We build small assembly and test stations, where grippers are lifted and small parts are pushed between two end positions. We want one compact pneumatic slide table cylinder, made for us under contract, as the standard axis.

1. Volume is 6,000 a year. We aim to pay no more than 90 euros each, with position switches.
2. Stroke is 10 mm. The extended end must be adjustable by hand tool, shortening the stroke by at least 8 mm, and must lock.
3. Air is 0.15 to 0.7 MPa, through M5 ports on one flank. At 0.5 MPa it must push 79 N, using no more than 70% of the theoretical thrust.
4. Payload is 2 kg, in any attitude. Speed is up to 500 mm/s, set by our own speed controllers. Neither end may stop metal on metal.
5. The table must bear static moments of 4 N m in pitch or yaw and 10 N m in roll.
6. The table top stands 30 mm above the base, to match neighbouring stations. Everything except leads and air fittings stays within 110 mm long and 65 mm wide, in any position.
7. Mass is at most 400 g, because many units ride on other axes.
8. The base takes two M5 screws 32 mm apart on the centre line, and two 4 mm dowels 32 mm apart, 7 mm ahead of the screws.
9. Tooling fits on top by four M4 screws, 20 mm across and 28 mm along, with 4 mm dowels on the centre line in the same rows. On the front it fits by three M5 screws: two 30 mm apart and 16 mm above the base, and one midway, 24.8 mm up.
10. Both ends are sensed by two-wire 24 V switches for 4 mm round grooves. No cable may move with the table.
11. It works indoors, in light dust, at -10 to 60 °C.

**Design reasoning**

**79 N under a 30 mm table**

A useful push of 79 N at 70% of thrust means 113 N at 0.5 MPa, so I need 226 mm² of piston. One piston of that area is 17 mm across. Two are 12 mm each.

The height decides between them. With 12 mm bores the stack is 1.7 mm of wall under the bore, the bore, 2.8 mm over it to the guide's seat at 16.5 mm, and 13.5 mm for guide and table. That makes 30 mm. A single 17 mm bore adds 5 mm and misses the height. Two bores also leave a web between them for the machine's screws. At 20 mm spacing the web is 8 mm, and an M5 thread leaves 1.5 mm on each side.

With 6 mm rods the return area is 170 mm², so I get 85 N back at 0.5 MPa. At 0.7 MPa the figures are 158 N and 119 N.

The body is 6063 aluminium. Its section, about 517 mm² over 65.5 mm, comes to some 34 cm³: 91 g in aluminium, 266 g in steel. Steel alone would break the 400 g limit. At this volume and price the section deserves its own extrusion die, with both bores and both switch grooves in it. The bores are reamed to 12.03 mm, and hard anodising closes them to 12.005 mm.

One cross drilling joins the two head chambers and another joins the two rod chambers. The front one lies close below the stroke adjuster, where a fitting has no room, so a lengthwise passage brings its air back to a port 28 mm behind the body's front face. Steel balls plug the open ends. Where the piston seals pass the front drilling at assembly, the bore is relieved to 12.8 mm so that the hole's edge can't cut them.

**Keeping the moments off the rods**

The cheapest guide would be the two rods in long bushes. Roll of 10 N m on rods 20 mm apart is 500 N each. Over about 18 mm of free rod, held stiffly at both ends, that bends each with 4.5 N m, or about 212 MPa in a 6 mm section. That is close to the yield of soft stainless bar, before any blow. Thicker rods would take away return thrust.

So the table gets a recirculating ball guide, and the rods carry thrust only. A guide block 42 mm long and 24 mm wide stands on the body. The table is an inverted U, 67 mm long, that straddles it. Each side has one loop of 38 balls of 2.5 mm, with 16 in the working row. Gothic-arch raceways touch each ball at four points, so one row a side carries load in every direction.

Block and table are 420 stainless at 55 HRC, milled soft, then hardened and ground. I estimate 470 N a contact, or 332 N a ball across the 45 degree contact. In roll that is 16 × 332 N × 24.6 mm = 131 N m. For pitch and yaw added together I estimate 67 N m. Both rest on a true arch form and still have to be tested.

Acetal covers turn the balls round at the block's ends. Stainless scraper plates with nitrile wipers keep the dust out.

The rods must not fight the guide. Each ends in a flanged bushing that floats in a slot of the aluminium end plate, with 0.5 mm of radial room and 0.2 mm of end play. The slots open downward, so the plate drops over both bushings. Two pilots on its back bear under the roof of the table's channel and set its height.

**What the stops can swallow**

The moving parts weigh about 190 g. With 2 kg at 500 mm/s the energy is ½ × 2.19 × 0.5² = 0.27 J. Hydraulic absorbers could take that, but each is a precision cylinder in its own right, and I don't see two of them inside 90 euros. I choose urethane bumpers and reckon on 0.055 J. The other 0.22 J stays open until the buyer answers the question below.

At the extended end, a 3 mm tip on an M8 × 1 bolt meets a striker on the table's side. I expect a squeeze of 0.7 mm and a peak of 470 N: ½ × 470 N × 0.7 mm is 0.165 J, which matches 0.055 J plus 158 N of thrust over 0.7 mm. Urethane rings on the rods wait 1 mm beyond the full stroke, in case someone backs the bolt off. At the retracted end, a bumper in the end plate meets the body with about 420 N and 0.6 mm of squeeze. The next parts to touch there, the end plate's pilots and the front wiper, are 1.1 mm apart at first contact.

The bolt stands 27 mm off the centre line, so its blow yaws the table with 470 N × 27 mm = 12.7 N m. With 3 N m of pitch from thrust and blow, I count about 16 N m. Adding the brief's 4 N m gives 20 N m against 67, a factor of 3.4. The block's two dowels are 31 mm apart and share the blow's yaw at about 410 N each, or 540 N with 4 N m more.

Screws shouldn't take such blows by friction. The striker therefore sits in a milled pad in the table's wall, and a 3 mm dowel keys the bolt's holder to the body: 470 N over 7.1 mm² is 66 MPa in shear.

**Small pieces, air and switches**

Rods, pistons, bushings, rod covers and seal supports are turned. The head caps are moulded in acetal, with a long nose that fills dead bore. Circlips with outward lugs hold caps and covers and leave room for the rod. Seals are nitrile, which suits the temperature range.

The end plate and striker are milled from bar. The holder is cut from an L-shaped extrusion, and the bolt is headed with its thread rolled. Both switch grooves lie beside the right bore, so one ring magnet, on that piston, serves both switches. The switches sit in the fixed body, so no lead moves.

**Putting it together**

Plugs and dowels go into the body first. Pistons and rods enter from the front, followed by covers, seals and circlips, and then the caps from behind. The bushings are screwed on while the rods are held by their flats, and the end plate drops over them.

The ball guide is built and tried as a unit inside the table, then lowered onto its dowels and screwed from below. Striker, holder, bolt and switches come last. Stroke and switches can be reset in place. For new seals, the table and its guide lift off together, because balls fall out if the table runs off the block.

**Against the brief**

- Price: not costed. Parts, assembly and both switches have to be priced before release. Urethane stops, the extruded body and the single magnet serve it.
- Stroke and adjustment: met. The bolt can take off all 10 mm, at 1 mm a turn, and a nut locks it.
- Push: met in theory, 79 N being 70% of 113 N. Friction is to be tested.
- 0.15 MPa: to be tested. Return thrust is then 25 N, and lifting 2 kg with the moving parts needs 21 N, which leaves only 4 N for friction. The drag of seals, wipers and guide has to be worked out before release. If it is more, the rods must be thinner or the buyer must allow a higher pressure for that lift.
- Payload and speed: each met alone by calculation, missed together. With 2 kg the table must arrive at no more than 220 mm/s. 500 mm/s is for loads up to 0.25 kg. So before release I ask the buyer: would 220 mm/s do with 2 kg, at some 25 ms more a stroke? If not, hydraulic absorbers must replace the urethane at both ends, with room for the retracted end's still to be found within 110 mm, and the 90 euros will probably not hold. The model still has the urethane bumpers at both ends.
- Soft stops: met by layout. Squeeze and life are to be tested.
- Moments: met by calculation, to be tested. In roll, 10 N m over the block's 11.5 mm half-base puts 435 N on each M3 guide screw, about 86 MPa against a yield of 640 MPa in class 8.8. A 2 kg payload with its centre 20 mm above the table adds (470 − 158) N × 2 / 2.19 × 29.5 mm = 8.4 N m of inertia at the stop, against the 3 N m of pitch from thrust and blow. With the blow's yaw and the brief's 4 N m, the guide then sees about 22 N m, a factor of 3.
- Height: met at 30 mm.
- Length and width: met. Length is 91.5 mm with the bolt backed off by 1 mm, and width is 57 mm over the lock nut.
- Mass: met by estimate at 360 g, of which the adjuster is 25 g.
- Base, top and front interfaces and ports: met. Base screws and dowels are each 32 mm apart, the dowels 7 mm ahead. The top screws stand 20 by 28 mm, with the dowels in their rows. The front screws are 30 mm apart at 16 mm, with one midway at 24.8 mm. Both M5 ports are on the left flank.
- Switches: met by layout. Both are drawn reporting the extended end, and one is slid back 10 mm to report the retracted end. Their switching is to be tested.
- Dust and temperature: to be tested.

One nuisance remains. Set for full stroke, the bolt's front end stands 5.5 mm ahead of even the extended end plate and 15.5 mm ahead of the retracted one, so wide front tooling must clear it all the way back.

design.py (build123d, millimetres) builds the pieces and their assembly, and ends with product, the parts list, where each made piece names the folder of its shop programs. Its other words: bodies: what moves as one, the first standing still; joins: how the copies of a body hold; joints: a tree, each at 0 in the pose drawn; after: joints that move first; holds_by: the pair that keeps a setting, or hand, or load; flexible: thin and springy; stops: copies that meet at the end of a range; cables: drawn only; order: each copy with the way it comes from, and how far; show: about six seconds of the product at work; comes_out: pulls right out; carries: the load of its use; yearly: how many are made in a year; spec: the ratings, loads, sizes and flows of such a product; drives: what moves each axis; tools: tool points with their payload. Part 1 of 2:

FILE: design.py
"""Twin-bore pneumatic slide table: 12 mm bores, 10 mm stroke, rubber-tipped stop at the extension end.

x runs across toward the switch grooves, y from the end plate's face to the rear, z up from the base.
Prismatic pieces have y = 0 on their own front face; round pieces stand on z = 0 with their front down.
"""

from math import asin, cos, radians, sin, sqrt, tan

from build123d import *


length, width, height = 75, 39, 30
stroke = 10
overtravel = 1  # left to the rod bumpers when the stop bolt is backed off
lead_in = 0.3
edge_break = 0.2
pitch = {1.6: 0.35, 2.5: 0.45, 3: 0.5, 4: 0.7, 5: 0.8, 8: 1}  # metric coarse, and M8 x 1
clearance_d = {1.6: 1.8, 3: 3.4, 4: 4.5}
counterbore_d = {3: 6, 4: 7.5}

# Body
body_y = 9.5
body_l, body_w, body_h = length - body_y, 46, 17.5
slope_w, slope_h = 4, 2
body_corner = 0.4
ledge_chamfer = 1.3  # clears the lock nut's corners
seat_w, seat_z = 24.6, 16.5  # channel for the guide block
bore_x, bore_z = 10, 7.7
bore_d = 12  # H9
coat_t = 0.025  # hard anodising: half of it grows outward, so a hole closes by this much
bore_cut_d = 12.03  # as reamed; 12.005 under its coat
mouth_d, front_mouth_l, rear_mouth_l = 13, 6, 3.5  # counterbores for covers and caps
seal_lead, seal_lead_angle = 0.3, 30  # eases the seals into the bore
ring_groove_d, ring_groove_w, ring_margin = 13.6, 1.1, 1  # DIN 472 groove for a 13 mm bore
end_play = 0.2  # lets each ring spring into its groove; the air then presses cover and cap against it
groove_d, groove_slot, groove_x, groove_zs = 4.2, 3.2, 20.5, (12, 5.5)  # round grooves for 4 mm auto switches
mount_ys, mount_thread_l, mount_sink_d, mount_sink = (17, 49), 10, 7.5, 4.5  # M5 from below or M4 from above
locator_d, locator_play, locator_slot = 4, 0.015, 5  # blind hole and slot for 4 mm dowels, in the middle of H9
base_locator_ys, base_locator_depth = (10, 42), 2.5
port_ys, port_z, port_thread_l, port_depth = (28, 54.5), 7, 4.2, 5.5  # M5 x 0.8 air ports, retract and extend, with room for a 10 mm socket
cross_d, cross_y = 2.85, 12  # cross drillings join both rod chambers and both head chambers
undercut_d, undercut_l = 12.8, 3.2  # the piston seals pass the front cross drilling here without touching it
passage_x, passage_l = -19.1, port_ys[0] - 0.5  # the same drill, from the front face past that cross drilling to the front port
plug_d, cross_plug_sunk, passage_plug_sunk = 3, 1.7, 3.8  # balls shut the open ends, the passage's behind the ring groove
plug_press, plug_seat_past = 0.03, 0.5  # each is pressed, with sealant, into a seat that is reamed past its middle

# Table
plate_t = 8
table_l, table_z = length - plate_t, 18
land_in, land_out, land_h = 6, 14, 0.5
table_chamfer = 1.5
datum_z, datum_depth = 23, 0.25  # vee line along each side
channel_w, channel_z, channel_r = 25, 24.7, 0.762
work_x, work_ys = 10, (8, 36)  # four M4 for tooling; the locators stand on the same rows
work_locator_depth, work_locator_r = 3.5, 0.381
access_d = 9
pad_y, pad_l, pad_depth = 36, 19, 0.8
pad_pitch, pad_hole_z = 9, 24.8
pad_thread_l, pad_drilled = 4.3, 5.4  # flat-bottomed, 0.8 short of the ball channel
front_thread_l, front_drilled = 5.5, 7

# Ball guide: at 55 HRC a contact bears 470 N (ISO 14728-2), which is 67 N m in pitch and yaw together and 130 N m in roll.
ball_d, race_x, race_z = 2.5, 12.3, 20.5  # the balls are sorted to run without play
arch_r = 0.52 * ball_d  # gothic arches, which touch each ball at four points under 45 degrees
race_relief_w, race_relief = 0.6, 1.5  # grease channel in the root
race_mouth_d = 3.1  # leads the balls into the raceways
turn_r, way_d, turn_pitch = 2.1, 2.8, 2.53  # half turns and return holes
row_balls = 16  # in each straight, and three in each turn
guide_y, guide_l, guide_w, guide_top = 16.5, 42, 24, 24.2
guide_chamfer = 0.5
guide_screw_ys, guide_screw_l, guide_screw_sink = (18, 28), 20, 3.3  # M3 from under the body
dowel_d, dowel_l, dowel_ys, dowel_depth = 3, 6, (3, 34), 3
dowel_press_d, dowel_slip_d, dowel_pilot_d, dowel_drilled = 2.98, 3.03, 2.8, 3.5  # pressed in the body, slipped in the block
cover_h, cover_t, cover_draft = 7.4, 4.6, 1
cover_screw_d, cover_screw_l, cover_screw_x, cover_thread_l, cover_drilled = 1.6, 8, 5.2, 3.6, 4.4
peg_d, peg_h, peg_hole_d, peg_hole_l, peg_x, peg_rise = 1.4, 1, 1.5, 1.5, 6.2, 2.2  # two pegs locate each ball cover
scoop_r, scoop_start = 1.1, 1.8  # tongue that lifts the balls out of the table's raceway
return_r, return_h, return_play = 1, 4.6, 0.05
scraper_t, scraper_corner = 0.46, 0.5
wiper_t, wiper_hole_d, wiper_press = 0.8, 3.6, 0.1  # its lips are drawn into the raceways' flanks

# End plate
plate_top, plate_foot = height - 0.3, 1
plate_chamfer, foot_chamfer = 2, 1.5
flare, flare_zs = 0.4, (10.7, 9.1)
plate_screw_x, plate_screw_z, plate_screw_l, head_sink, head_ease = 15.25, 24.8, 8, 4.2, 0.4
pilot_w, pilot_l, pilot_r, pilot_play = 5, 1.5, 1, 0.1  # two pilots enter the table's channel and bear under its roof
tool_holes = [(-15, 16), (0, plate_screw_z), (15, 16)]  # M5 for tooling
recess_w, front_recess = 11, 3
rear_recess, fork_w = 1.5, 7
buffer_z, buffer_sink_d = 10.5, 6.5
buffer_sink, buffer_hole_d = 5, 3
buffer_d, buffer_t, buffer_pocket_d = 7, 3, 8  # 95 Shore A: 0.055 J and 119 N of pull squeeze it 0.6 mm, with 420 N
stem_press, barb_h, barb_l, barb_play = 0.1, 0.4, 1.5, 0.1  # both bumpers snap into their holes

# Cylinders
bushing_y, bushing_d, bushing_sink_d = 0.5, 10, 6.8
bushing_l, neck_d, neck_play = 8, 6, 0.1  # the neck floats in the fork
bushing_screw_d, bushing_screw_l, bushing_screw_head = 3, 14, 6.72  # ISO 10642
rod_d, rod_play, rod_flats, rod_flats_l = 6, 0.04, 5, 3
rod_thread_l, rod_drilled = 7, 8.5  # M3
stud_d, stud_in, stud_chamfer, relief_d, relief_w = 4, 6, 0.5, 3, 1.5  # M4 into the piston
ring_t, ring_h, ring_shift, ring_gap, lug_w, lug_hole_d = 1, 1.9, 0.4, 2.6, 2.4, 1  # lugs outward: squeezed into the mouth, it leaves 9 mm for the rod
flange_d, spigot_d = 12.9, 11.94
support_t, support_bore = 1.5, 6.4
gland_l, gland_nose_d, gland_nose_l = 8.5, 9.6, 1.5  # rod cover
o_ring_id, o_ring_cord, o_groove_d, o_groove_w, o_groove_land = 10, 1, 10.4, 1.5, 1.3
rod_seal_d, rod_seal_w, rod_seal_lip, seal_pocket_l = 9, 2.2, 0.15, 2.6
bumper_d, bumper_bore, bumper_t = 9, 5.7, 1.5
spacer_d, spacer_t, hub_d, hub_l, spacer_bore = 11.7, 1.5, 6.8, 3.2, 4.1
magnet_d, magnet_bore, magnet_t = 11, 7, 3
piston_d, piston_l, piston_groove_d, piston_groove_w = 11.9, 6, 7.5, 1.85
boss_d, boss_l, piston_thread_l, piston_drilled = 7, 3.5, 7.1, 8.2  # the thread is blind, so no air passes along it
piston_seal_d, piston_seal_w, piston_seal_nose = 12.6, 1.6, 1.1
cap_flange_d, cap_spigot_d = 12.8, 11.72
cap_l, cap_spigot_l, cap_nose_d, cap_core_d, cap_floor, cap_draft = 23.5, 5, 10.2, 7, 2, 1

# Stroke adjuster
bolt_x, bolt_z, bolt_d, bolt_l, bolt_chamfer, bolt_socket = -27, 22.5, 8, 37, 0.6, 4
bolt_socket_l = 4
tip_d, tip_proud = 6.5, 3  # 95 Shore A: 0.055 J and 158 N of thrust squeeze it 0.7 mm, with 470 N
tip_seat_d, tip_lip, tip_groove_w = 4, 1.5, 1.1  # the head lies on the bolt's end, and the stem on the seat's floor
nut_flats, nut_t, nut_turn = 12, 3, 12
holder_y, holder_t, holder_w, holder_top, holder_chamfer = 12, 9.5, 13, 29.3, 2.8
holder_screw_ys, holder_screw_z, foot_r, foot_fillet = (4.5, 15.5), 13.8, 4.5, 0.5
holder_dowel_z, holder_slot_w, holder_slot_l = 12.5, 3.05, 4  # a dowel between the screws takes the blow, in an upright slot
holder_thread_l, holder_drilled = 6.75, 7.85
adjuster_screw_l, holder_sink = 10, 6.2
striker_l, striker_w = pad_l - 0.1, 12.3
striker_h, striker_sink = 10, 5.5  # the pad takes the blow; the screws go a nut's height into the hardened table

# Auto switches: each screw bears on the groove's floor and jams its switch behind the lips.
# As set, both report the extended end; slid back by the stroke, either reports the retracted end.
switch_y, switch_l, switch_d, switch_rib = 12, 26, 4, 3
switch_face, switch_step, switch_step_y = 2.2, 0.4, 5
switch_screw_y, switch_screw_d, switch_screw_l = 2.5, 2.5, 4
lamp_y, lamp_drop, lamp_l, lamp_w = 13, 0.5, 2.2, 1.2
lamp_depth, lamp_rim, lamp_base_t = 0.6, 0.25, 0.5  # potted in the case
lead_d, lead_x, core_d = 2.7, 21.6, 0.9

# Places that follow from these
sides = (-1, 1)
work_locator_d, base_locator_d = locator_d + locator_play, locator_d + locator_play + coat_t
arch_shift = (arch_r - ball_d / 2) / sqrt(2)
turn_x = race_x - turn_r
return_x = turn_x - turn_r
access_ys = [body_y + y - plate_t for y in mount_ys]
guide_mount_ys = [body_y + y - guide_y for y in mount_ys]
cross_end_x = bore_x - bore_d / 2 + lead_in
undercut_ramp = (undercut_d - bore_cut_d) / 2 / tan(radians(seal_lead_angle))
pilot_x, pilot_z = (channel_w - pilot_play - pilot_w) / 2, channel_z - pilot_w / 2
buffer_y = body_y - buffer_t
rod_y = bushing_y + bushing_l
support_y = body_y + ring_margin + ring_t
gland_y = support_y + support_t
gland_flange_l = body_y + front_mouth_l - gland_y - end_play
bumper_y = gland_y + gland_l + stroke + overtravel
spacer_y = bumper_y + bumper_t
piston_y = spacer_y + spacer_t + hub_l
rod_l, stud_l = spacer_y - rod_y, spacer_t + hub_l + stud_in
stud_plain_l = spacer_t + hub_l - relief_w
neck_zs = (front_recess - bushing_y - neck_play, plate_t - rear_recess - bushing_y + neck_play)
bushing_screw_y = bushing_y + (bushing_sink_d - bushing_screw_head) / 2
cap_y = length - ring_margin - ring_t
cap_flange_l = rear_mouth_l - ring_margin - ring_t - end_play
striker_y = plate_t + pad_y - striker_l / 2
bolt_y = striker_y - stroke - tip_proud - bolt_l
pad_x = width / 2 - pad_depth
tip_seat_l, tip_groove_d = tip_lip + barb_play + barb_l, tip_seat_d + 2 * barb_h + barb_play
holder_out, holder_dowel_y = bolt_x - holder_w / 2, sum(holder_screw_ys) / 2
switch_x = groove_x + sqrt(groove_d**2 - groove_slot**2) / 2 - sqrt(switch_d**2 - groove_slot**2) / 2
switch_screw_x = groove_x - sqrt(groove_d**2 - (switch_screw_d - 2 * lead_in) ** 2) / 2 + switch_screw_l
low = (Align.CENTER, Align.CENTER, Align.MIN)
high = (Align.CENTER, Align.CENTER, Align.MAX)


def facing(way, x=0.0, y=0.0, z=0.0):
    """A place whose own z points along one of the six ways."""
    turn = {"+z": (0, 0, 0), "-z": (180, 0, 0), "+y": (-90, 0, 0), "-y": (90, 0, 0), "+x": (0, 90, 0), "-x": (0, -90, 0)}
    return Location((x, y, z), turn[way])


def mirrored(half):
    """A whole outline from its right half."""
    return [*half, *[(-x, z) for x, z in reversed(half)]]


def eased_hole(d, depth, ease=lead_in):
    CounterSinkHole(d / 2, d / 2 + ease, depth, counter_sink_angle=90)


def tapped_hole(d, depth, drilled=None):
    eased_hole(d, depth, edge_break)
    if drilled:
        Hole((d - pitch[d]) / 2, drilled)


def sunk_hole(d, depth, sink_d, sink):
    Hole(d / 2, depth)
    eased_hole(sink_d, sink, edge_break)


def dowel_slot(slot_l, slot_w, depth):
    """A dowel slot along y with its lead-in, open toward +z."""
    with BuildPart() as slot:
        with BuildSketch():
            SlotOverall(slot_l, slot_w, rotation=90)
        extrude(amount=-depth)
        with BuildSketch():
            SlotOverall(slot_l + 2 * edge_break, slot_w + 2 * edge_break, rotation=90)
        extrude(amount=-edge_break, taper=45)
    return slot.part


def half_section(points):
    """The (radius, z) section of a round piece."""
    with BuildSketch(Plane.XZ) as section:
        Polygon(*points, align=None)
    return section.sketch


def raceway(x, way):
    """The section of a gothic arch round a ball at x, its root toward way."""
    with BuildSketch() as section:
        with Locations((x - way * arch_shift, race_z - arch_shift)):
            Circle(arch_r)
        with Locations((x - way * arch_shift, race_z + arch_shift)):
            Circle(arch_r, mode=Mode.INTERSECT)
        with Locations((x + way * race_relief / 2, race_z)):
            Rectangle(race_relief, race_relief_w)
    return section.sketch


def race_mouth():
    """A countersink that eases the balls into the end of a raceway."""
    Cone(0, race_mouth_d / 2, race_mouth_d / 2, align=high, mode=Mode.SUBTRACT)


def body_section(stock=0.0):
    """The extruded section; stock is left on the base, on the guide's seat and in the bores."""
    side, seat = body_w / 2, seat_w / 2
    with BuildSketch() as section:
        Polygon((-side, -stock), (side, -stock), (side, body_h - slope_h), (side - slope_w, body_h), (seat, body_h), (seat, seat_z + stock),
                (-seat, seat_z + stock), (-seat, body_h), (ledge_chamfer - side, body_h), (-side, body_h - ledge_chamfer), align=None)
        with Locations(*[(groove_x, z) for z in groove_zs]):
            Circle(groove_d / 2, mode=Mode.SUBTRACT)
            Rectangle(groove_d, groove_slot, align=(Align.MIN, Align.CENTER), mode=Mode.SUBTRACT)
        fillet([v for v in section.vertices() if v.X > side - 0.01 and v.Y > 0], body_corner)
        with Locations(*[(s * bore_x, bore_z) for s in sides]):
            Circle(bore_cut_d / 2 - stock, mode=Mode.SUBTRACT)
    return section.sketch


def bore_mouth(depth):
    """What is cut into one end of a bore: lead-in, ring groove, counterbore and the seals' lead-in."""
    r, ring = mouth_d / 2, ring_groove_d / 2
    with BuildPart() as mouth:
        revolve(half_section([(0, 0), (r + edge_break, 0), (r, edge_break), (r, ring_margin), (ring, ring_margin), (ring, ring_margin + ring_groove_w),
                              (r, ring_margin + ring_groove_w), (r, depth), (bore_cut_d / 2 + seal_lead, depth),
                              (bore_cut_d / 2, depth + seal_lead / tan(radians(seal_lead_angle))), (0, depth + seal_lead / tan(radians(seal_lead_angle)))]), Axis.Z)
    return mouth.part


def bore_undercut():
    """A shallow groove round the bore, about z = 0, with a ramp for the seal on each side."""
    with BuildPart() as undercut:
        half = [(0, undercut_l / 2 + undercut_ramp), (bore_cut_d / 2, undercut_l / 2 + undercut_ramp), (undercut_d / 2, undercut_l / 2)]
        revolve(half_section([*half, *[(r, -z) for r, z in reversed(half)]]), Axis.Z)
    return undercut.part


def make_body():
    flank = -body_w / 2
    front_mouth, rear_mouth, undercut = bore_mouth(front_mouth_l), bore_mouth(rear_mouth_l), bore_undercut()
    slot = dowel_slot(locator_slot, base_locator_d, base_locator_depth)
    with BuildPart() as body:
        extrude(Plane.XZ * body_section(), amount=body_l, dir=(0, 1, 0))
        with Locations(*[facing("+y", s * bore_x, 0, bore_z) for s in sides]):
            add(front_mouth, mode=Mode.SUBTRACT)
        with Locations(*[facing("-y", s * bore_x, body_l, bore_z) for s in sides]):
            add(rear_mouth, mode=Mode.SUBTRACT)
        with Locations(*[facing("+y", s * bore_x, cross_y, bore_z) for s in sides]):
            add(undercut, mode=Mode.SUBTRACT)
        # Base: mounting holes, locators and the guide's screws
        with Locations(*[facing("-z", 0, y) for y in mount_ys]):
            tapped_hole(5, mount_thread_l, seat_z)
        with Locations(facing("-z", 0, base_locator_ys[0])):
            eased_hole(base_locator_d, base_locator_depth, edge_break)
        with Locations(facing("-z", 0, base_locator_ys[1])):
            add(slot, mode=Mode.SUBTRACT)
        with Locations(*[facing("-z", 0, guide_y - body_y + y) for y in guide_screw_ys]):
            sunk_hole(clearance_d[3], seat_z, counterbore_d[3], guide_screw_sink)
        # Seat: the guide's dowels, and room for the heads of the mounting screws
        with Locations(*[(0, guide_y - body_y + y, seat_z) for y in dowel_ys]):
            eased_hole(dowel_press_d, dowel_depth)
            Hole(dowel_pilot_d / 2, dowel_drilled)
        with Locations(*[(0, y, seat_z) for y in mount_ys]):
            eased_hole(mount_sink_d, mount_sink, edge_break)
        # Left flank: ports, air passages, and the holder's screws and dowel
        with Locations(*[facing("-x", flank, y, port_z) for y in port_ys]):
            tapped_hole(5, port_thread_l, port_depth)
        with Locations(*[facing("-x", flank, y, port_z) for y in (cross_y, port_ys[1])]):
            Hole(cross_d / 2, cross_end_x - flank)
        with Locations(facing("-x", flank, cross_y, port_z)):
            eased_hole(plug_d - plug_press, cross_plug_sunk + plug_seat_past, edge_break)
        with Locations(facing("-y", passage_x, 0, port_z)):
            sunk_hole(cross_d, passage_l, plug_d - plug_press, passage_plug_sunk + plug_seat_past)
        with Locations(*[facing("-x", flank, holder_y - body_y + y, holder_screw_z) for y in holder_screw_ys]):
            tapped_hole(4, holder_thread_l, holder_drilled)
        with Locations(facing("-x", flank, holder_y - body_y + holder_dowel_y, holder_dowel_z)):
            eased_hole(dowel_press_d, dowel_depth)
            Hole(dowel_pilot_d / 2, dowel_drilled)
    return body.part


def make_table():
    side, strip = width / 2, height - land_h
    slot, raceways = dowel_slot(locator_slot, work_locator_d, work_locator_depth), [raceway(s * race_x, s) for s in sides]
    with BuildPart() as table:
        with BuildSketch(Plane.XZ):
            Polygon(*mirrored([(side, table_z), (side, datum_z - datum_depth), (side - datum_depth, datum_z), (side, datum_z + datum_depth),
                               (side, strip - table_chamfer), (side - table_chamfer, strip), (land_out + land_h, strip), (land_out, height),
                               (land_in, height), (land_in - land_h, strip)]), align=None)
            with Locations((0, table_z)):
                RectangleRounded(channel_w, 2 * (channel_z - table_z), channel_r, mode=Mode.SUBTRACT)
            add(raceways, mode=Mode.SUBTRACT)
        extrude(amount=-table_l)
        # Top: tooling holes on the lands; locators and access holes on the centre strip
        with Locations(*[(s * work_x, y, height) for s in sides for y in work_ys]):
            tapped_hole(4, height - channel_z + channel_r)
        with Locations((0, work_ys[0], strip)):
            eased_hole(work_locator_d, work_locator_depth, edge_break)
        with Locations((0, work_ys[1], strip)):
            add(slot, mode=Mode.SUBTRACT)
        floor = strip - work_locator_depth
        fillet(table.edges().filter_by_position(Axis.Z, floor - 0.01, floor + 0.01), work_locator_r)
        with Locations(*[(0, y, strip) for y in access_ys]):
            eased_hole(access_d, strip - channel_z)
        # A pad on each side keys the striker
        with Locations(*[(s * side, pad_y, table_z) for s in sides]):
            Box(2 * pad_depth, pad_l, height, align=low, mode=Mode.SUBTRACT)
        with Locations(*[facing(way, s * pad_x, pad_y + k * pad_pitch / 2, pad_hole_z) for s, way in zip(sides, ("-x", "+x")) for k in sides]):
            tapped_hole(4, pad_thread_l, pad_drilled)
        with Locations(*[facing("-y", s * plate_screw_x, 0, plate_screw_z) for s in sides]):
            tapped_hole(4, front_thread_l, front_drilled)
        with Locations(*[facing(way, s * race_x, y, race_z) for way, y in (("-y", 0), ("+y", table_l)) for s in sides]):
            race_mouth()
    return table.part


def make_guide_block():
    ends, raceways = (("-y", 0), ("+y", guide_l)), [raceway(s * race_x, -s) for s in sides]
    with BuildPart() as block:
        with BuildSketch(Plane.XZ) as section:
            with Locations((0, seat_z)):
                Rectangle(guide_w, guide_top - seat_z, align=(Align.CENTER, Align.MIN))
            chamfer(section.vertices(), guide_chamfer)
            add(raceways, mode=Mode.SUBTRACT)
        extrude(amount=-guide_l)
        with Locations(*[facing(way, s * return_x, y, race_z) for way, y in ends for s in sides]):
            eased_hole(way_d, guide_l / 2 + 1, edge_break)
        with Locations(*[facing(way, s * cover_screw_x, y, race_z) for way, y in ends for s in sides]):
            Hole(cover_screw_d / 2, cover_thread_l)
            Hole((cover_screw_d - pitch[cover_screw_d]) / 2, cover_drilled)
        with Locations(*[facing(way, 0, y, race_z) for way, y in ends]):
            with Locations(*[(s * peg_x, s * peg_rise) for s in sides]):
                Hole(peg_hole_d / 2, peg_hole_l)
            with Locations(*[(s * race_x, 0) for s in sides]):
                race_mouth()
        with Locations(*[facing("-z", 0, y, seat_z) for y in guide_screw_ys]):
            tapped_hole(3, guide_top - seat_z)
        with Locations(*[facing("-z", 0, y, seat_z) for y in dowel_ys]):
            eased_hole(dowel_slip_d, guide_top - seat_z)
        # Ways for the mounting screws' heads; the rear one lies half in the ball cover
        with Locations(*[(0, y, guide_top) for y in guide_mount_ys]):
            eased_hole(mount_sink_d, guide_top - seat_z, edge_break)
    return block.part


def ball_turn():
    """The room of one half turn, about y: a disc with a round rim, and the return guide's seat across it."""
    with BuildPart() as turn:
        with BuildSketch():
            Rectangle(turn_r, way_d, align=(Align.MIN, Align.CENTER))
            with Locations((turn_r, 0)):
                Circle(way_d / 2)
        revolve(axis=Axis.Y)
        Cylinder(return_r + return_play, return_h + 2 * return_play, rotation=(90, 0, 0))
    return turn.part


def make_ball_cover():
    turn = ball_turn()
    with BuildPart() as cover:
        with BuildSketch():
            RectangleRounded(guide_w, cover_h, scraper_corner)
        extrude(amount=cover_t, taper=cover_draft)
        with Locations(*[(s * race_x, 0, scoop_start) for s in sides]):
            Cylinder(scoop_r, cover_t - scoop_start, align=low)
        with Locations(*[(s * turn_x, 0) for s in sides]):
            add(turn, mode=Mode.SUBTRACT)
        with Locations(*[(s * cover_screw_x, 0) for s in sides]):
            Hole(clearance_d[cover_screw_d] / 2)
        with Locations(*[(s * peg_x, s * peg_rise) for s in sides]):
            Cylinder(peg_d / 2, peg_h, align=high)
        chamfer(cover.edges().group_by(Axis.Z)[0], edge_break)
        Cylinder(mount_sink_d / 2, 2 * cover_h, rotation=(90, 0, 0), mode=Mode.SUBTRACT)
    return cover.part


def make_return_guide():
    with BuildPart() as guide:
        with BuildSketch():
            Rectangle(return_r, return_h, align=(Align.MIN, Align.CENTER))
            with Locations((turn_r, 0)):
                Circle(way_d / 2, mode=Mode.SUBTRACT)
        revolve(axis=Axis.Y)
        split(bisect_by=Plane.XY)
    return guide.part


def make_scraper_plate():
    with BuildPart() as plate:
        with BuildSketch():
            RectangleRounded(guide_w, cover_h, scraper_corner)
        extrude(amount=scraper_t)
        with Locations(*[(s * cover_screw_x, 0) for s in sides]):
            Hole(clearance_d[cover_screw_d] / 2)
    return plate.part


def make_wiper():
    with BuildPart() as wiper:
        with BuildSketch():
            RectangleRounded(guide_w, cover_h, scraper_corner)
            with Locations(*[(s * race_x, 0) for s in sides]):
                Circle(ball_d / 2 + wiper_press)
        extrude(amount=wiper_t)
        with Locations(*[(s * cover_screw_x, 0) for s in sides]):
            Hole(wiper_hole_d / 2)
    return wiper.part


def plate_outline():
    side = width / 2
    return mirrored([(side + flare - foot_chamfer, plate_foot), (side + flare, plate_foot + foot_chamfer), (side + flare, flare_zs[1]),
                     (side, flare_zs[0]), (side, plate_top - plate_chamfer), (side - plate_chamfer, plate_top)])


def make_end_plate():
    with BuildPart() as plate:
        with BuildSketch(Plane.XZ):
            Polygon(*plate_outline(), align=None)
        extrude(amount=-plate_t)
        chamfer(plate.faces().sort_by(Axis.Y)[0].edges(), lead_in)
        chamfer(plate.faces().sort_by(Axis.Y)[-1].edges(), edge_break)
        with BuildSketch(Plane.XZ.offset(-plate_t)):
            with Locations(*[(s * pilot_x, pilot_z) for s in sides]):
                RectangleRounded(pilot_w, pilot_w, pilot_r)
        extrude(amount=-pilot_l)
        chamfer(plate.edges().group_by(Axis.Y)[-1], lead_in)
        # Two stepped slots, open downward, take the floating bushings
        for y, depth, slot_w in ((0, front_recess, recess_w), (0, plate_t, fork_w), (plate_t - rear_recess, rear_recess, recess_w)):
            with BuildSketch(Plane.XZ.offset(-y)):
                with Locations(*[(s * bore_x, 0) for s in sides]):
                    SlotCenterToCenter(2 * bore_z, slot_w, rotation=90)
            extrude(amount=-depth, mode=Mode.SUBTRACT)
        with Locations(*[facing("-y", s * plate_screw_x, 0, plate_screw_z) for s in sides]):
            Hole(clearance_d[4] / 2, plate_t)
            eased_hole(counterbore_d[4], head_sink, head_ease)
        with Locations(*[facing("-y", x, 0, z) for x, z in tool_holes]):
            tapped_hole(5, plate_t)
        with Locations(facing("-y", 0, 0, buffer_z)):
            sunk_hole(buffer_hole_d, plate_t, buffer_sink_d, buffer_sink)
        with Locations(facing("+y", 0, plate_t, buffer_z)):
            Hole(buffer_pocket_d / 2, plate_t - buffer_y)
        with Locations(facing("+y", 0, buffer_y, buffer_z)):
            eased_hole(buffer_hole_d, buffer_y, edge_break)
    return plate.part


def snap_bumper(head_d, head_h, hole_d, wall):
    """A head on z = 0, and a stem whose barb springs out behind the wall."""
    with BuildPart() as bumper:
        Cylinder(head_d / 2, head_h, align=low)
        chamfer(bumper.faces().sort_by(Axis.Z)[-1].edges(), lead_in)
        Cylinder((hole_d + stem_press) / 2, wall + barb_play, align=high)
        with Locations((0, 0, -wall - barb_play)):
            Cone(hole_d / 2 - edge_break, hole_d / 2 + barb_h, barb_l, align=high)
    return bumper.part


def make_end_bumper():
    return snap_bumper(buffer_d, buffer_t, buffer_hole_d, buffer_y - buffer_sink)


def make_floating_bushing():
    with BuildPart() as bushing:
        Cylinder(bushing_d / 2, bushing_l, align=low)
        with BuildSketch(Plane.XY.offset(neck_zs[0])):
            Circle(bushing_d)
            Circle(neck_d / 2, mode=Mode.SUBTRACT)
        extrude(amount=neck_zs[1] - neck_zs[0], mode=Mode.SUBTRACT)
        chamfer(bushing.edges().filter_by(GeomType.CIRCLE).group_by(SortBy.RADIUS)[-1], lead_in)
        with Locations(facing("-z")):
            CounterSinkHole(clearance_d[bushing_screw_d] / 2, bushing_sink_d / 2, counter_sink_angle=90)
    return bushing.part


def make_piston_rod():
    with BuildPart() as rod:
        Cylinder((rod_d - rod_play) / 2, rod_l, align=low)
        chamfer(rod.faces().sort_by(Axis.Z)[0].edges(), lead_in)
        with Locations((0, 0, rod_l)):
            Cylinder(stud_d / 2, stud_l, align=low)
        chamfer(rod.faces().sort_by(Axis.Z)[-1].edges(), stud_chamfer)
        with BuildSketch(Plane.XY.offset(rod_l + stud_plain_l - relief_w)):
            Circle(stud_d)
            Circle(relief_d / 2, mode=Mode.SUBTRACT)
        extrude(amount=relief_w, mode=Mode.SUBTRACT)
        with Locations(*[(s * (rod_flats + rod_d) / 2, 0) for s in sides]):
            Box(rod_d, rod_d, rod_flats_l, align=low, mode=Mode.SUBTRACT)
        with Locations(facing("-z")):
            tapped_hole(bushing_screw_d, rod_thread_l, rod_drilled)
    return rod.part


def make_magnet_spacer():
    with BuildPart() as spacer:
        Cylinder(spacer_d / 2, spacer_t, align=low)
        Cylinder(hub_d / 2, spacer_t + hub_l, align=low)
        chamfer(spacer.faces().sort_by(Axis.Z)[0].edges() + spacer.faces().sort_by(Axis.Z)[-1].edges(), lead_in)
        with Locations(facing("-z")):
            eased_hole(spacer_bore, spacer_t + hub_l, edge_break)
    return spacer.part


def make_piston():
    with BuildPart() as piston:
        Cylinder(piston_d / 2, piston_l, align=low)
        chamfer(piston.edges().filter_by(GeomType.CIRCLE), lead_in)
        with BuildSketch(Plane.XY.offset((piston_l - piston_groove_w) / 2)):
            Circle(piston_d)
            Circle(piston_groove_d / 2, mode=Mode.SUBTRACT)
        extrude(amount=piston_groove_w, mode=Mode.SUBTRACT)
        Cylinder(boss_d / 2, piston_l + boss_l, align=low)
        chamfer(piston.faces().sort_by(Axis.Z)[-1].edges(), lead_in)
        with Locations(facing("-z")):
            tapped_hole(stud_d, piston_thread_l, piston_drilled)
    return piston.part


def make_rod_bumper():
    with BuildPart() as bumper:
        Cylinder(bumper_d / 2, bumper_t, align=low)
        Hole(bumper_bore / 2)
    return bumper.part


def make_rod_cover():
    with BuildPart() as cover:
        Cylinder(flange_d / 2, gland_flange_l, align=low)
        Cylinder(spigot_d / 2, gland_l - gland_nose_l, align=low)
        chamfer(cover.faces().sort_by(Axis.Z)[0].edges() + cover.faces().sort_by(Axis.Z)[-1].edges(), lead_in)
        Cylinder(gland_nose_d / 2, gland_l, align=low)
        with BuildSketch(Plane.XY.offset(gland_flange_l + o_groove_land)):
            Circle(flange_d)
            Circle(o_groove_d / 2, mode=Mode.SUBTRACT)
        extrude(amount=o_groove_w, mode=Mode.SUBTRACT)
        with Locations(facing("-z")):
            eased_hole(rod_seal_d, seal_pocket_l)
        with Locations((0, 0, gland_l)):
            eased_hole(rod_d, gland_l)
    return cover.part


def make_seal_support():
    with BuildPart() as support:
        Cylinder(flange_d / 2, support_t, align=low)
        chamfer(support.faces().sort_by(Axis.Z)[-1].edges(), lead_in)
        with Locations((0, 0, support_t)):
            eased_hole(support_bore, support_t, edge_break)
    return support.part


def cap_blank():
    """The head cap as moulded, hollow from its outer face; its nose fills dead room and leaves the air a way round it."""
    slope, nose_l = tan(radians(cap_draft)), cap_l - cap_flange_l - cap_spigot_l
    with BuildPart() as cap:
        Cylinder(cap_flange_d / 2, cap_flange_l, align=low)
        with Locations((0, 0, cap_flange_l)):
            Cone(cap_spigot_d / 2 + cap_spigot_l * slope / 2, cap_spigot_d / 2, cap_spigot_l, align=low)
        chamfer(cap.faces().sort_by(Axis.Z)[-1].edges(), lead_in)
        with Locations((0, 0, cap_l - nose_l)):
            Cone(cap_nose_d / 2, cap_nose_d / 2 - nose_l * slope, nose_l, align=low)
        Cone(cap_core_d / 2, cap_core_d / 2 - (cap_l - cap_floor) * slope, cap_l - cap_floor, align=low, mode=Mode.SUBTRACT)
        fillet(cap.edges().filter_by(GeomType.CIRCLE).filter_by_position(Axis.Z, cap_l - cap_floor - 0.01, cap_l + 0.01), cap_floor / 2)
    return cap.part


def make_head_cap():
    blank = cap_blank()
    with BuildPart() as cap:
        add(blank)
        with BuildSketch(Plane.XY.offset(cap_flange_l + o_groove_land)):
            Circle(flange_d)
            Circle(o_groove_d / 2, mode=Mode.SUBTRACT)
        extrude(amount=o_groove_w, mode=Mode.SUBTRACT)
    return cap.part


def holder_section():
    """The holder seen from the side, in y and z: an upright on a foot."""
    with BuildSketch() as section:
        with Locations((0, holder_screw_z - foot_r)):
            Rectangle(holder_t, holder_top - holder_screw_z + foot_r, align=(Align.MIN, Align.MIN))
            Rectangle(holder_screw_ys[1], 2 * foot_r, align=(Align.MIN, Align.MIN))
        with Locations((holder_screw_ys[1], holder_screw_z)):
            Circle(foot_r)
        fillet(section.vertices().sort_by_distance((holder_t, holder_screw_z + foot_r, 0))[0], foot_fillet)
    return section.sketch


def make_adjuster_holder():
    slot = dowel_slot(holder_slot_l, holder_slot_w, dowel_drilled)
    with BuildPart() as holder:
        extrude(Plane.YZ.offset(holder_out) * holder_section(), amount=holder_w, dir=(1, 0, 0))
        chamfer(holder.edges().filter_by(Axis.Y).group_by(Axis.Z)[-1], holder_chamfer)
        # The step rests on the body's ledge and squares the bolt to the stroke
        with Locations((-body_w / 2, 0, body_h)):
            Box(holder_w, body_l, body_h, align=(Align.MIN, Align.CENTER, Align.MAX), mode=Mode.SUBTRACT)
        with Locations((-body_w / 2, holder_t, body_h)):
            Box(holder_w, body_l, body_h, align=(Align.MIN, Align.MIN, Align.CENTER), mode=Mode.SUBTRACT)
        with Locations(*[facing("-x", holder_out, y, holder_screw_z) for y in holder_screw_ys]):
            sunk_hole(clearance_d[4], holder_w, counterbore_d[4], holder_sink)
        with Locations(facing("+x", -body_w / 2, holder_dowel_y, holder_dowel_z) * Rotation(0, 0, 90)):
            add(slot, mode=Mode.SUBTRACT)
        with Locations(facing("-y", bolt_x, 0, bolt_z)):
            tapped_hole(bolt_d, holder_t + foot_fillet)
    return holder.part


def make_striker():
    with BuildPart() as striker:
        with Locations((-pad_x, 0, holder_top)):
            Box(striker_w, striker_l, striker_h, align=(Align.MAX, Align.MIN, Align.MAX))
        chamfer(striker.faces().sort_by(Axis.X)[0].edges() + striker.faces().sort_by(Axis.X)[-1].edges(), lead_in)
        with Locations(*[facing("-x", -pad_x - striker_w, (striker_l + k * pad_pitch) / 2, pad_hole_z) for k in sides]):
            CounterBoreHole(clearance_d[4] / 2, counterbore_d[4] / 2, striker_sink, striker_w)
    return striker.part


def hex_socket(flats, z, depth):
    with BuildSketch(Plane.XY.offset(z)) as socket:
        RegularPolygon(flats / 2, 6, major_radius=False)
    extrude(socket.sketch, amount=depth, mode=Mode.SUBTRACT)


def make_stop_bolt():
    with BuildPart() as bolt:
        Cylinder(bolt_d / 2, bolt_l, align=low)
        chamfer(bolt.edges().filter_by(GeomType.CIRCLE), bolt_chamfer)
        hex_socket(bolt_socket, 0, bolt_socket_l)
        with Locations((0, 0, bolt_l)):
            eased_hole(tip_seat_d, tip_seat_l, edge_break)
        with Locations((0, 0, bolt_l - tip_lip)):
            Cylinder(tip_groove_d / 2, tip_groove_w, align=high, mode=Mode.SUBTRACT)
    return bolt.part


def make_bolt_tip():
    return snap_bumper(tip_d, tip_proud, tip_seat_d, tip_lip)


# Bought parts


def make_cap_screw(d, shank_l):
    """ISO 4762."""
    head_d, key = {3: (5.5, 2.5), 4: (7, 3)}[d]
    with BuildPart() as screw:
        Cylinder(head_d / 2, d, align=low)
        chamfer(screw.faces().sort_by(Axis.Z)[-1].edges(), d / 10)
        Cylinder(d / 2, shank_l, align=high)
        chamfer(screw.faces().sort_by(Axis.Z)[0].edges(), d * 0.12)
        hex_socket(key, d, -d * 0.55)
    return screw.part


def make_bushing_screw():
    """ISO 10642."""
    key, socket_l = 2, 1.3
    with BuildPart() as screw:
        Cone(bushing_screw_d / 2, bushing_screw_head / 2, (bushing_screw_head - bushing_screw_d) / 2, align=high)
        Cylinder(bushing_screw_d / 2, bushing_screw_l, align=high)
        chamfer(screw.faces().sort_by(Axis.Z)[0].edges(), lead_in)
        hex_socket(key, 0, -socket_l)
    return screw.part


def make_cover_screw():
    """ISO 7045, M1.6."""
    head_d, head_h, recess = 3.2, 1.3, (1.6, 0.4, 0.8)
    with BuildPart() as screw:
        Cylinder(head_d / 2, head_h, align=low)
        fillet(screw.faces().sort_by(Axis.Z)[-1].edges(), head_h / 2)
        Cylinder(cover_screw_d / 2, cover_screw_l, align=high)
        chamfer(screw.faces().sort_by(Axis.Z)[0].edges(), edge_break)
        with Locations((0, 0, head_h)):
            with PolarLocations(0, 2, angular_range=180):
                Box(*recess, align=high, mode=Mode.SUBTRACT)
    return screw.part


def make_dowel():
    with BuildPart() as dowel:
        Cylinder(dowel_d / 2, dowel_l, align=low)
        chamfer(dowel.edges().filter_by(GeomType.CIRCLE), lead_in)
    return dowel.part


def make_ball(d):
    with BuildPart() as ball:
        Sphere(d / 2)
    return ball.part


def make_lock_nut():
    corner, face = nut_flats / 2 / cos(radians(30)), 0.98 * nut_flats / 2
    bevel = (corner - face) * tan(radians(30))
    with BuildPart() as nut:
        with BuildSketch():
            RegularPolygon(nut_flats / 2, 6, major_radius=False)
            Circle(bolt_d / 2, mode=Mode.SUBTRACT)
        extrude(amount=nut_t)
        revolve(half_section([(0, 0), (face, 0), (corner, bevel), (corner, nut_t - bevel), (face, nut_t), (0, nut_t)]), Axis.Z, mode=Mode.INTERSECT)
    return nut.part


def make_o_ring():
    with BuildPart() as ring:
        Torus((o_ring_id + o_ring_cord) / 2, o_ring_cord / 2)
    return ring.part


def make_rod_seal():
    """U section, lips toward +z, drawn free."""
    inner, outer, w, lip = rod_d / 2, rod_seal_d / 2, rod_seal_w, rod_seal_lip
    with BuildPart() as seal:
        revolve(half_section([(inner, 0), (outer, 0), (outer, 0.6 * w), (outer + lip, w), (outer - 1.5 * lip, w), ((inner + outer) / 2, 0.6 * w),
                              (inner + 1.5 * lip, w), (inner - lip, w), (inner, 0.6 * w)]), Axis.Z)
    return seal.part


def make_piston_seal():
    """A wide foot and a narrow round nose, drawn free."""
    root, rise = piston_groove_d / 2, (piston_seal_d - piston_groove_d) / 2
    with BuildPart() as seal:
        with BuildSketch(Plane.XZ):
            with Locations((root, 0)):
                Rectangle(rise / 3, piston_seal_w, align=(Align.MIN, Align.CENTER))
                Rectangle(rise - piston_seal_nose / 2, piston_seal_nose, align=(Align.MIN, Align.CENTER))
            with Locations((root + rise - piston_seal_nose / 2, 0)):
                Circle(piston_seal_nose / 2)
        revolve(axis=Axis.Z)
    return seal.part


def make_retaining_ring():
    """An inverted circlip as it sits in its groove: round inside, and bearing outside on its back and both lugs."""
    outer, hole_x = ring_groove_d / 2, (ring_gap + lug_w) / 2
    with BuildPart() as ring:
        with BuildSketch():
            Circle(outer)
            Rectangle(ring_gap + 2 * lug_w, ring_groove_d, align=(Align.CENTER, Align.MIN), mode=Mode.INTERSECT)
            with Locations((0, -ring_shift)):
                Circle(outer - ring_shift)
            Circle(outer - ring_h, mode=Mode.SUBTRACT)
            Rectangle(ring_gap, ring_groove_d, align=(Align.CENTER, Align.MIN), mode=Mode.SUBTRACT)
            with Locations(*[(s * hole_x, sqrt((outer - ring_h / 2) ** 2 - hole_x**2)) for s in sides]):
                Circle(lug_hole_d / 2, mode=Mode.SUBTRACT)
        extrude(amount=ring_t)
    return ring.part


def make_magnet():
    with BuildPart() as magnet:
        Cylinder(magnet_d / 2, magnet_t, align=low)
        Hole(magnet_bore / 2)
    return magnet.part


def make_auto_switch():
    lamp = make_switch_lamp()
    with BuildPart() as switch:
        with BuildSketch(Plane.XZ):
            Circle(switch_d / 2)
            Rectangle(switch_face, switch_rib, align=(Align.MIN, Align.CENTER))
        extrude(amount=-switch_l)
        with Locations((switch_face - switch_step, 0, 0)):
            Box(switch_d, switch_step_y, switch_d, align=(Align.MIN, Align.MIN, Align.CENTER), mode=Mode.SUBTRACT)
        with Locations(facing("+x", switch_face, switch_screw_y)):
            Hole(switch_screw_d / 2)
        with Locations(facing("+x", switch_face, lamp_y, -lamp_drop)):
            add(lamp, mode=Mode.SUBTRACT)
    return switch.part


def make_switch_lamp():
    with BuildPart() as lamp:
        Box(lamp_w, lamp_l, lamp_depth, align=high)
        with Locations((0, 0, -lamp_depth)):
            Box(lamp_w + 2 * lamp_rim, lamp_l + 2 * lamp_rim, lamp_base_t, align=high)
    return lamp.part


def make_switch_screw():
    """ISO 4766, M2.5, slotted."""
    with BuildPart() as screw:
        Cylinder(switch_screw_d / 2, switch_screw_l, align=high)
        chamfer(screw.edges().filter_by(GeomType.CIRCLE), lead_in)
        Box(switch_screw_d / 5, switch_screw_d, switch_screw_l / 5, align=high, mode=Mode.SUBTRACT)
    return screw.part


# The balls of the right loop, (x, y): working row, return row, and the turns in front and behind
turn_step = 2 * asin(turn_pitch / 2 / turn_r)
row_start = sqrt(turn_pitch**2 - (turn_r * (1 - sin(turn_step))) ** 2) - turn_r * cos(turn_step)
row_ys = [guide_y + row_start + k * (guide_l - 2 * row_start) / (row_balls - 1) for k in range(row_balls)]
loop = [*[(race_x, y) for y in row_ys], *[(return_x, y) for y in row_ys],
        *[(turn_x + turn_r * sin(k * turn_step), y + s * turn_r * cos(k * turn_step)) for s, y in zip(sides, (guide_y, guide_y + guide_l)) for k in (-1, 0, 1)]]


def in_bores(y, way="+y"):
    """The same place on both cylinders' axes, the left one first."""
    return [facing(way, s * bore_x, y, bore_z) for s in sides]


def on_guide_ends(out, x=0.0):
    """The same place before the guide block's front end and behind its rear end."""
    return [facing("-y", x, guide_y - out, race_z), facing("+y", x, guide_y + guide_l + out, race_z)]

if __name__ == "__main__":
    ball, plug, dowel, o_ring, ring = make_ball(ball_d), make_ball(plug_d), make_dowel(), make_o_ring(), make_retaining_ring()
    ball_cover, return_guide, scraper_plate, wiper = make_ball_cover(), make_return_guide(), make_scraper_plate(), make_wiper()
    rod, spacer, piston, piston_seal, rod_bumper = make_piston_rod(), make_magnet_spacer(), make_piston(), make_piston_seal(), make_rod_bumper()
    rod_cover, rod_seal, support, head_cap, bushing = make_rod_cover(), make_rod_seal(), make_seal_support(), make_head_cap(), make_floating_bushing()
    switch, switch_screw, bushing_screw, cover_screw = make_auto_switch(), make_switch_screw(), make_bushing_screw(), make_cover_screw()
    guide_screw, plate_screw, adjuster_screw = make_cap_screw(3, guide_screw_l), make_cap_screw(4, plate_screw_l), make_cap_screw(4, adjuster_screw_l)
    lamp, o_ring_in = make_switch_lamp(), o_groove_land + o_groove_w / 2
    assembly = Compound(children=[
        Location((0, body_y, 0)) * make_body(),  # Body-1
        facing("+y", passage_x, body_y + passage_plug_sunk, port_z) * plug,  # Passage plug-1
        facing("+x", cross_plug_sunk - body_w / 2, body_y + cross_y, port_z) * plug,  # Cross plug-1
        *[Location((0, guide_y + y, seat_z - dowel_depth)) * dowel for y in dowel_ys],  # Dowel
        facing("-x", dowel_depth - body_w / 2, holder_y + holder_dowel_y, holder_dowel_z) * dowel,  # Dowel-3
        Location((0, guide_y, 0)) * make_guide_block(),  # Guide block-1
        *[facing("-z", 0, guide_y + y, guide_screw_sink) * guide_screw for y in guide_screw_ys],  # Guide screw
        *[Location((s * x, y, race_z)) * ball for s in sides for x, y in loop],  # Ball
        *[place * ball_cover for place in on_guide_ends(0)],  # Ball cover
        *[place * return_guide for s in sides for place in on_guide_ends(0, s * turn_x)],  # Return guide
        *[place * scraper_plate for place in on_guide_ends(cover_t)],  # Scraper plate
        *[place * wiper for place in on_guide_ends(cover_t + scraper_t)],  # Wiper
        *[place * cover_screw for s in sides for place in on_guide_ends(cover_t + scraper_t, s * cover_screw_x)],  # Cover screw
        Location((0, plate_t, 0)) * make_table(),  # Table-1
        Location() * make_end_plate(),  # End plate-1
        facing("+y", 0, buffer_y, buffer_z) * make_end_bumper(),  # End bumper-1
        *[facing("-y", s * plate_screw_x, head_sink, plate_screw_z) * plate_screw for s in sides],  # End plate screw
        *[place * bushing for place in in_bores(bushing_y)],  # Floating bushing
        *[place * bushing_screw for place in in_bores(bushing_screw_y, "-y")],  # Bushing screw
        *[place * rod for place in in_bores(rod_y)],  # Piston rod
        *[place * rod_bumper for place in in_bores(bumper_y)],  # Rod bumper
        *[place * spacer for place in in_bores(spacer_y)],  # Magnet spacer
        in_bores(spacer_y + spacer_t)[1] * make_magnet(),  # Magnet-1
        *[place * piston for place in in_bores(piston_y)],  # Piston
        *[place * piston_seal for place in in_bores(piston_y + piston_l / 2)],  # Piston seal
        *[place * rod_cover for place in in_bores(gland_y)],  # Rod cover
        *[place * rod_seal for place in in_bores(gland_y)],  # Rod seal
        *[place * support for place in in_bores(support_y)],  # Seal support
        *[place * head_cap for place in in_bores(cap_y, "-y")],  # Head cap
        *[place * o_ring for y in (gland_y + gland_flange_l + o_ring_in, cap_y - cap_flange_l - o_ring_in) for place in in_bores(y)],  # O-ring
        *[place * ring for y in (support_y, cap_y + ring_t) for place in in_bores(y, "-y")],  # Retaining ring
        Location((0, holder_y, 0)) * make_adjuster_holder(),  # Adjuster holder-1
        *[facing("-x", holder_out + holder_sink, holder_y + y, holder_screw_z) * adjuster_screw for y in holder_screw_ys],  # Adjuster screw
        Location((0, striker_y, 0)) * make_striker(),  # Striker-1
        *[facing("-x", striker_sink - pad_x - striker_w, plate_t + pad_y + k * pad_pitch / 2, pad_hole_z) * adjuster_screw for k in sides],  # Adjuster screw
        facing("+y", bolt_x, bolt_y, bolt_z) * make_stop_bolt(),  # Stop bolt-1
        facing("+y", bolt_x, bolt_y + bolt_l, bolt_z) * make_bolt_tip(),  # Bolt tip-1
        facing("+y", bolt_x, holder_y - nut_t, bolt_z) * Rotation(0, 0, nut_turn) * make_lock_nut(),  # Lock nut-1
        *[Location((switch_x, switch_y, z)) * switch for z in groove_zs],  # Auto switch
        *[facing("+x", switch_x + switch_face, switch_y + lamp_y, z - lamp_drop) * lamp for z in groove_zs],  # Switch lamp
        *[facing("+x", switch_screw_x, switch_y + switch_screw_y, z) * switch_screw for z in groove_zs],  # Switch screw
    ])


def copies(name, *numbers):
    return [f"{name}-{n}" for n in numbers]


def both(name):
    return copies(name, 1, 2)


def balls(side, first, count):
    """Balls of the left (0) or right (1) loop, by their place in it."""
    return copies("Ball", *[side * len(loop) + first + k + 1 for k in range(count)])


def put(names, way=None, travel=15, **more):
    return {"put": [names] if isinstance(names, str) else names, **({"from": way, "travel": travel} if way else {}), **more}


def thread(male, d, z0, z1):
    return {"male": male, "d": d, "pitch": pitch[d], "from": [0, 0, z0], "to": [0, 0, z1]}


def tapped(d, start, way, depth):
    return {"male": False, "d": d, "pitch": pitch[d], "from": list(start), "to": [a + b * depth for a, b in zip(start, way)]}


front, rear, left, right, above, below = [0, -1, 0], [0, 1, 0], [-1, 0, 0], [1, 0, 0], [0, 0, 1], [0, 0, -1]


def cover_group(n, inward):
    """A ball cover lies open side up; the balls of both turns go in, then the return guides over them, all packed in grease."""
    turns = [name for side in (0, 1) for k in (1, 0, 2) for name in balls(side, 2 * row_balls + 3 * (n - 1) + k, 1)]
    return {"group": f"cover {n}", "steps": [put(f"Ball cover-{n}"), *[put(name, inward, 8) for name in turns], put(copies("Return guide", n, n + 2), inward, 8)]}


def scraper_group(n, way):
    return {"group": f"scraper {n}", "steps": [put(f"Scraper plate-{n}"), put(f"Wiper-{n}", way, 5)]}


def guide_end_steps(n, way):
    return [put(f"@cover {n}", way, 20), put(f"@scraper {n}", way, 20), put(copies("Cover screw", n, n + 2), way, 25)]


def guide_group():
    """The guide is built and tried as a unit. With its front end shut, the block stands in the table, rear end up;
    the sorted balls drop into four closed channels, and the rear cover shuts them in."""
    feed = [put([name for side in (0, 1) for row in (0, row_balls) for name in balls(side, row + k, 1)], rear, 60) for k in range(row_balls)]
    return {"group": "guide", "steps": [put("Guide block-1"), *guide_end_steps(1, front), put("Table-1", rear, 70), *feed, *guide_end_steps(2, rear)]}


def cylinder_steps(n):
    """Piston, rod and rod cover are built aside and go in from the front; the head cap closes the rear."""
    return [
        {"group": f"piston {n}", "steps": [put(f"Piston-{n}"), put(f"Piston seal-{n}", rear, 8)]},
        {"group": f"gland {n}", "steps": [put(f"Rod cover-{n}"), put(f"O-ring-{n}", rear, 8), put(f"Rod seal-{n}", front, 8)]},
        {"group": f"rod {n}", "steps": [put(f"Piston rod-{n}"), put(f"Rod bumper-{n}", rear), put(f"Magnet spacer-{n}", rear),
                                        *([put("Magnet-1", rear)] if n == 2 else []), put(f"@piston {n}", rear)]},
        {"group": f"cap {n}", "steps": [put(f"Head cap-{n}"), put(f"O-ring-{n + 2}", front, 25)]},
        put(f"@rod {n}", front, 40), put(f"@gland {n}", front, 20), put(f"Seal support-{n}", front, 10), put(f"Retaining ring-{n}", front, 10),
        put(f"@cap {n}", rear, 30), put(f"Retaining ring-{n + 2}", rear, 10),
    ]


def switch_steps(n):
    return [{"group": f"sensor {n}", "steps": [put([f"Auto switch-{n}", f"Switch lamp-{n}"]), put(f"Switch screw-{n}", right, 6)]}, put(f"@sensor {n}", rear, 70)]


def switch_joints(n):
    """Its screw is eased by half a turn, and the switch slid back along its groove, or right out."""
    at = [switch_x, switch_y + switch_screw_y, groove_zs[n - 1]]
    clamp = [f"Switch screw-{n}", "Body-1"]
    return [{"name": f"switch {n}", "type": "slide", "on": "frame", "moves": f"switch {n}", "at": at, "axis": rear, "range": [0, length - switch_y + 1],
             "comes_out": True, "after": {f"switch screw {n}": 180}, "holds_by": clamp},
            {"name": f"switch screw {n}", "type": "screw", "on": f"switch {n}", "moves": f"switch screw {n}", "at": at, "axis": right, "pitch": pitch[switch_screw_d],
             "range": [0, 360 * (switch_screw_l + 1) / pitch[switch_screw_d]], "comes_out": True, "holds_by": clamp}]


def lead(n, *coil):
    """A switch's lead runs out along its groove and lies coiled behind the body; its brown and blue cores stand out of the sheath."""
    z = groove_zs[n - 1]
    run = [((switch_x, switch_y + switch_l, z), rear), ((lead_x, (switch_y + switch_l + length) / 2, z), rear), ((groove_x, length, z), rear), *coil]
    (x, y, end_z), way = coil[-1]
    cores = [(core_d, finish, [((x + s * core_d / 2, y, end_z), way), ((x + s * core_d, y + end_z, core_d / 2), rear)])
             for s, finish in zip(sides, ("blue plastic", "brown plastic"))]
    return [{"d": d, "finish": finish, "through": [[f"switch {n}", list(at), list(heading)] for at, heading in points]}
            for d, finish, points in [(lead_d, "#dcd7d9 plastic", run), *cores]]


def work_cycle(reach):
    """Out, dwell, back, dwell."""
    return [{"move": {"slide": to}, "seconds": seconds} for to in (reach, 0) for seconds in (0.4, 0.2)]


def set_stop(shorter):
    """The bolt is screwed through its nut until the stroke is so much shorter."""
    return [{"move": {"stop bolt": shorter * per_mm, "lock nut": -shorter * per_mm}, "seconds": 0.8}]


per_mm = 360 / pitch[bolt_d]
rod_room, head_room = gland_y + gland_l + stroke / 2, piston_y + piston_l + 2
urethane = "#d8cfa4 plastic"
switch_name = "auto switch 24 V DC 40 mA, two-wire, with lamp and lead, for 4 mm round groove"

product = {
    "name": "Twin-bore pneumatic slide table, 12 mm bore, 10 mm stroke",
    "yearly": 6000,
    "pieces": {
        "Body": {"folder": "body", "material": "aluminium 6063-T6", "finish": "anodised aluminium"},
        "Table": {"folder": "table", "material": "stainless steel 420", "finish": "#94978f stainless steel"},
        "Guide block": {"folder": "guide_block", "material": "stainless steel 420", "finish": "stainless steel"},
        "Ball cover": {"folder": "ball_cover", "material": "acetal (POM)", "finish": "black plastic"},
        "Return guide": {"folder": "return_guide", "material": "acetal (POM)", "finish": "black plastic"},
        "Scraper plate": {"folder": "scraper_plate", "material": "stainless steel 304", "finish": "stainless steel"},
        "Wiper": {"folder": "wiper", "material": "rubber NBR", "finish": "black rubber"},
        "End plate": {"folder": "end_plate", "material": "aluminium 6061-T6", "finish": "anodised aluminium"},
        "End bumper": {"folder": "end_bumper", "material": "TPU", "finish": urethane},
        "Floating bushing": {"folder": "floating_bushing", "material": "stainless steel 303", "finish": "stainless steel"},
        "Piston rod": {"folder": "piston_rod", "material": "stainless steel 303", "finish": "stainless steel",
                       "threads": [thread(True, stud_d, rod_l + stud_plain_l, rod_l + stud_l)]},
        "Rod bumper": {"folder": "rod_bumper", "material": "TPU", "finish": urethane},
        "Magnet spacer": {"folder": "magnet_spacer", "material": "aluminium 6061-T6", "finish": "aluminium"},
        "Piston": {"folder": "piston", "material": "aluminium 6061-T6", "finish": "aluminium", "threads": [thread(False, stud_d, 0, piston_thread_l)]},
        "Rod cover": {"folder": "rod_cover", "material": "aluminium 6061-T6", "finish": "anodised aluminium"},
        "Seal support": {"folder": "seal_support", "material": "brass C360", "finish": "nickel"},
        "Head cap": {"folder": "head_cap", "material": "acetal (POM)", "finish": "light grey plastic"},
        "Adjuster holder": {"folder": "adjuster_holder", "material": "aluminium 6063-T6", "finish": "anodised aluminium",
                            "threads": [tapped(bolt_d, (bolt_x, 0, bolt_z), rear, holder_t)]},
        "Striker": {"folder": "striker", "material": "aluminium 6061-T6", "finish": "anodised aluminium"},
        "Stop bolt": {"folder": "stop_bolt", "material": "cold-heading steel C10C", "finish": "nickel", "threads": [thread(True, bolt_d, 0, bolt_l)]},
        "Bolt tip": {"folder": "bolt_tip", "material": "TPU", "finish": urethane},
        "Ball": {"bought": f"BALL {ball_d}"},
        "Passage plug": {"bought": f"BALL {plug_d}"},
        "Cross plug": {"bought": f"BALL {plug_d}"},
        "Dowel": {"bought": f"ISO2338 {dowel_d}x{dowel_l}"},
        "Guide screw": {"bought": f"ISO4762 M3x{guide_screw_l}", "finish": "nickel"},
        "Cover screw": {"bought": f"ISO7045 M{cover_screw_d}x{cover_screw_l}", "finish": "nickel"},
        "End plate screw": {"bought": f"ISO4762 M4x{plate_screw_l}", "finish": "nickel"},
        "Bushing screw": {"bought": f"ISO10642 M3x{bushing_screw_l}", "finish": "nickel"},
        "Adjuster screw": {"bought": f"ISO4762 M4x{adjuster_screw_l}", "finish": "nickel"},
        "Lock nut": {"bought": "thin lock nut M8 x 1, 12 across flats, 3 thick", "material": "steel", "finish": "nickel", "grams": 1.7,
                     "threads": [thread(False, bolt_d, 0, nut_t)]},
        "O-ring": {"bought": f"ORING {o_ring_id}x{o_ring_cord}", "material": "rubber NBR"},
        "Rod seal": {"bought": "pneumatic U-cup rod seal 6 x 9 x 2.2, NBR", "material": "rubber NBR", "finish": "black rubber", "grams": 0.1},
        "Piston seal": {"bought": "pneumatic piston seal 12 x 7.5 x 1.6, double-acting, NBR", "material": "rubber NBR", "finish": "black rubber", "grams": 0.1},
        "Retaining ring": {"bought": "inverted internal circlip 13 x 1, lugs outward, for a DIN 472 groove", "material": "spring steel", "finish": "blackened steel",
                           "grams": 0.4, "flexible": True},
        "Magnet": {"bought": "ring magnet 11 x 7 x 3, neodymium, axial", "material": "neodymium", "finish": "nickel", "grams": 1.3},
        "Auto switch": {"bought": switch_name, "material": "PBT", "finish": "#e4e4e0 plastic", "grams": 0.7,
                        "threads": [tapped(switch_screw_d, (switch_face - switch_step, switch_screw_y, 0), left, switch_face - switch_step + switch_d / 2)]},
        "Switch lamp": {"bought": switch_name, "material": "PC", "finish": "#5a2420 plastic"},
        "Switch screw": {"bought": "slotted set screw ISO 4766 M2.5 x 4", "material": "steel", "finish": "stainless steel", "grams": 0.1,
                         "threads": [thread(True, switch_screw_d, 0, -switch_screw_l)]},
    },
    "bodies": {
        "frame": ["Body-1"],
        "table": ["Table-1", "End plate-1", "End bumper-1", "Striker-1", "Magnet-1", *copies("Adjuster screw", 3, 4),
                  *[copy for name in ("End plate screw", "Floating bushing", "Bushing screw", "Piston rod", "Rod bumper", "Magnet spacer", "Piston", "Piston seal")
                    for copy in both(name)]],
        "bolt": ["Stop bolt-1", "Bolt tip-1"],
        "nut": ["Lock nut-1"],
        **{f"switch {n}": [f"Auto switch-{n}", f"Switch lamp-{n}"] for n in (1, 2)},
        **{f"switch screw {n}": [f"Switch screw-{n}"] for n in (1, 2)},
    },
    # Every fixing screw and both rod studs are set with thread locker
    "joins": [
        *[[name, "Body-1", "press"] for name in ["Passage plug-1", "Cross plug-1", *copies("Dowel", 1, 2, 3)]],
        *[[wiper_, plate_, "overmould"] for wiper_, plate_ in zip(both("Wiper"), both("Scraper plate"))],
        *[[bumper_, rod_, "press"] for bumper_, rod_ in zip(both("Rod bumper"), both("Piston rod"))],
        ["End bumper-1", "End plate-1", "snap"],
        ["Bolt tip-1", "Stop bolt-1", "snap"],
    ],
    "joints": [
        {"name": "slide", "type": "slide", "on": "frame", "moves": "table", "at": [0, guide_y + guide_l / 2, race_z], "axis": front, "range": [0, stroke]},
        # Set by hand: the nut is run back, the bolt screwed in to shorten the stroke, and the nut jammed on the holder again
        {"name": "stop bolt", "type": "screw", "on": "frame", "moves": "bolt", "at": [bolt_x, holder_y, bolt_z], "axis": rear, "pitch": pitch[bolt_d],
         "range": [(holder_y - striker_y + stroke - pitch[bolt_d]) * per_mm, stroke * per_mm], "comes_out": True, "after": {"lock nut": -stroke * per_mm},
         "holds_by": ["Lock nut-1", "Adjuster holder-1"]},
        {"name": "lock nut", "type": "screw", "on": "bolt", "moves": "nut", "at": [bolt_x, holder_y, bolt_z], "axis": rear, "pitch": pitch[bolt_d],
         "range": [(bolt_y - holder_y) * per_mm, 0], "comes_out": True, "holds_by": ["Lock nut-1", "Adjuster holder-1"]},
        *switch_joints(1), *switch_joints(2),
    ],
    "stops": [{"joint": "slide", "at": 0, "between": ["End bumper-1", "Body-1"]}, {"joint": "slide", "at": stroke, "between": ["Striker-1", "Bolt tip-1"]}],
    # Two 12 mm pistons, 226 mm2: 113 N at 0.5 MPa and 158 N at 0.7 MPa; 170 mm2 and 85 N back. One piston is named for both
    "drives": [{"joint": "slide", "by": ["Body-1", "Piston-1"], "rated": 113, "peak": 158, "speed": 500}],
    # Speed and payload are limits of their own. The stops take 0.055 J, so the outside speed controllers are set to
    # 220 mm/s at the ends with 2 kg, and 500 mm/s is for loads to 0.25 kg.
    "tools": [{"on": "Table-1", "at": [0, plate_t + sum(work_ys) / 2, height], "payload_kg": 2}],
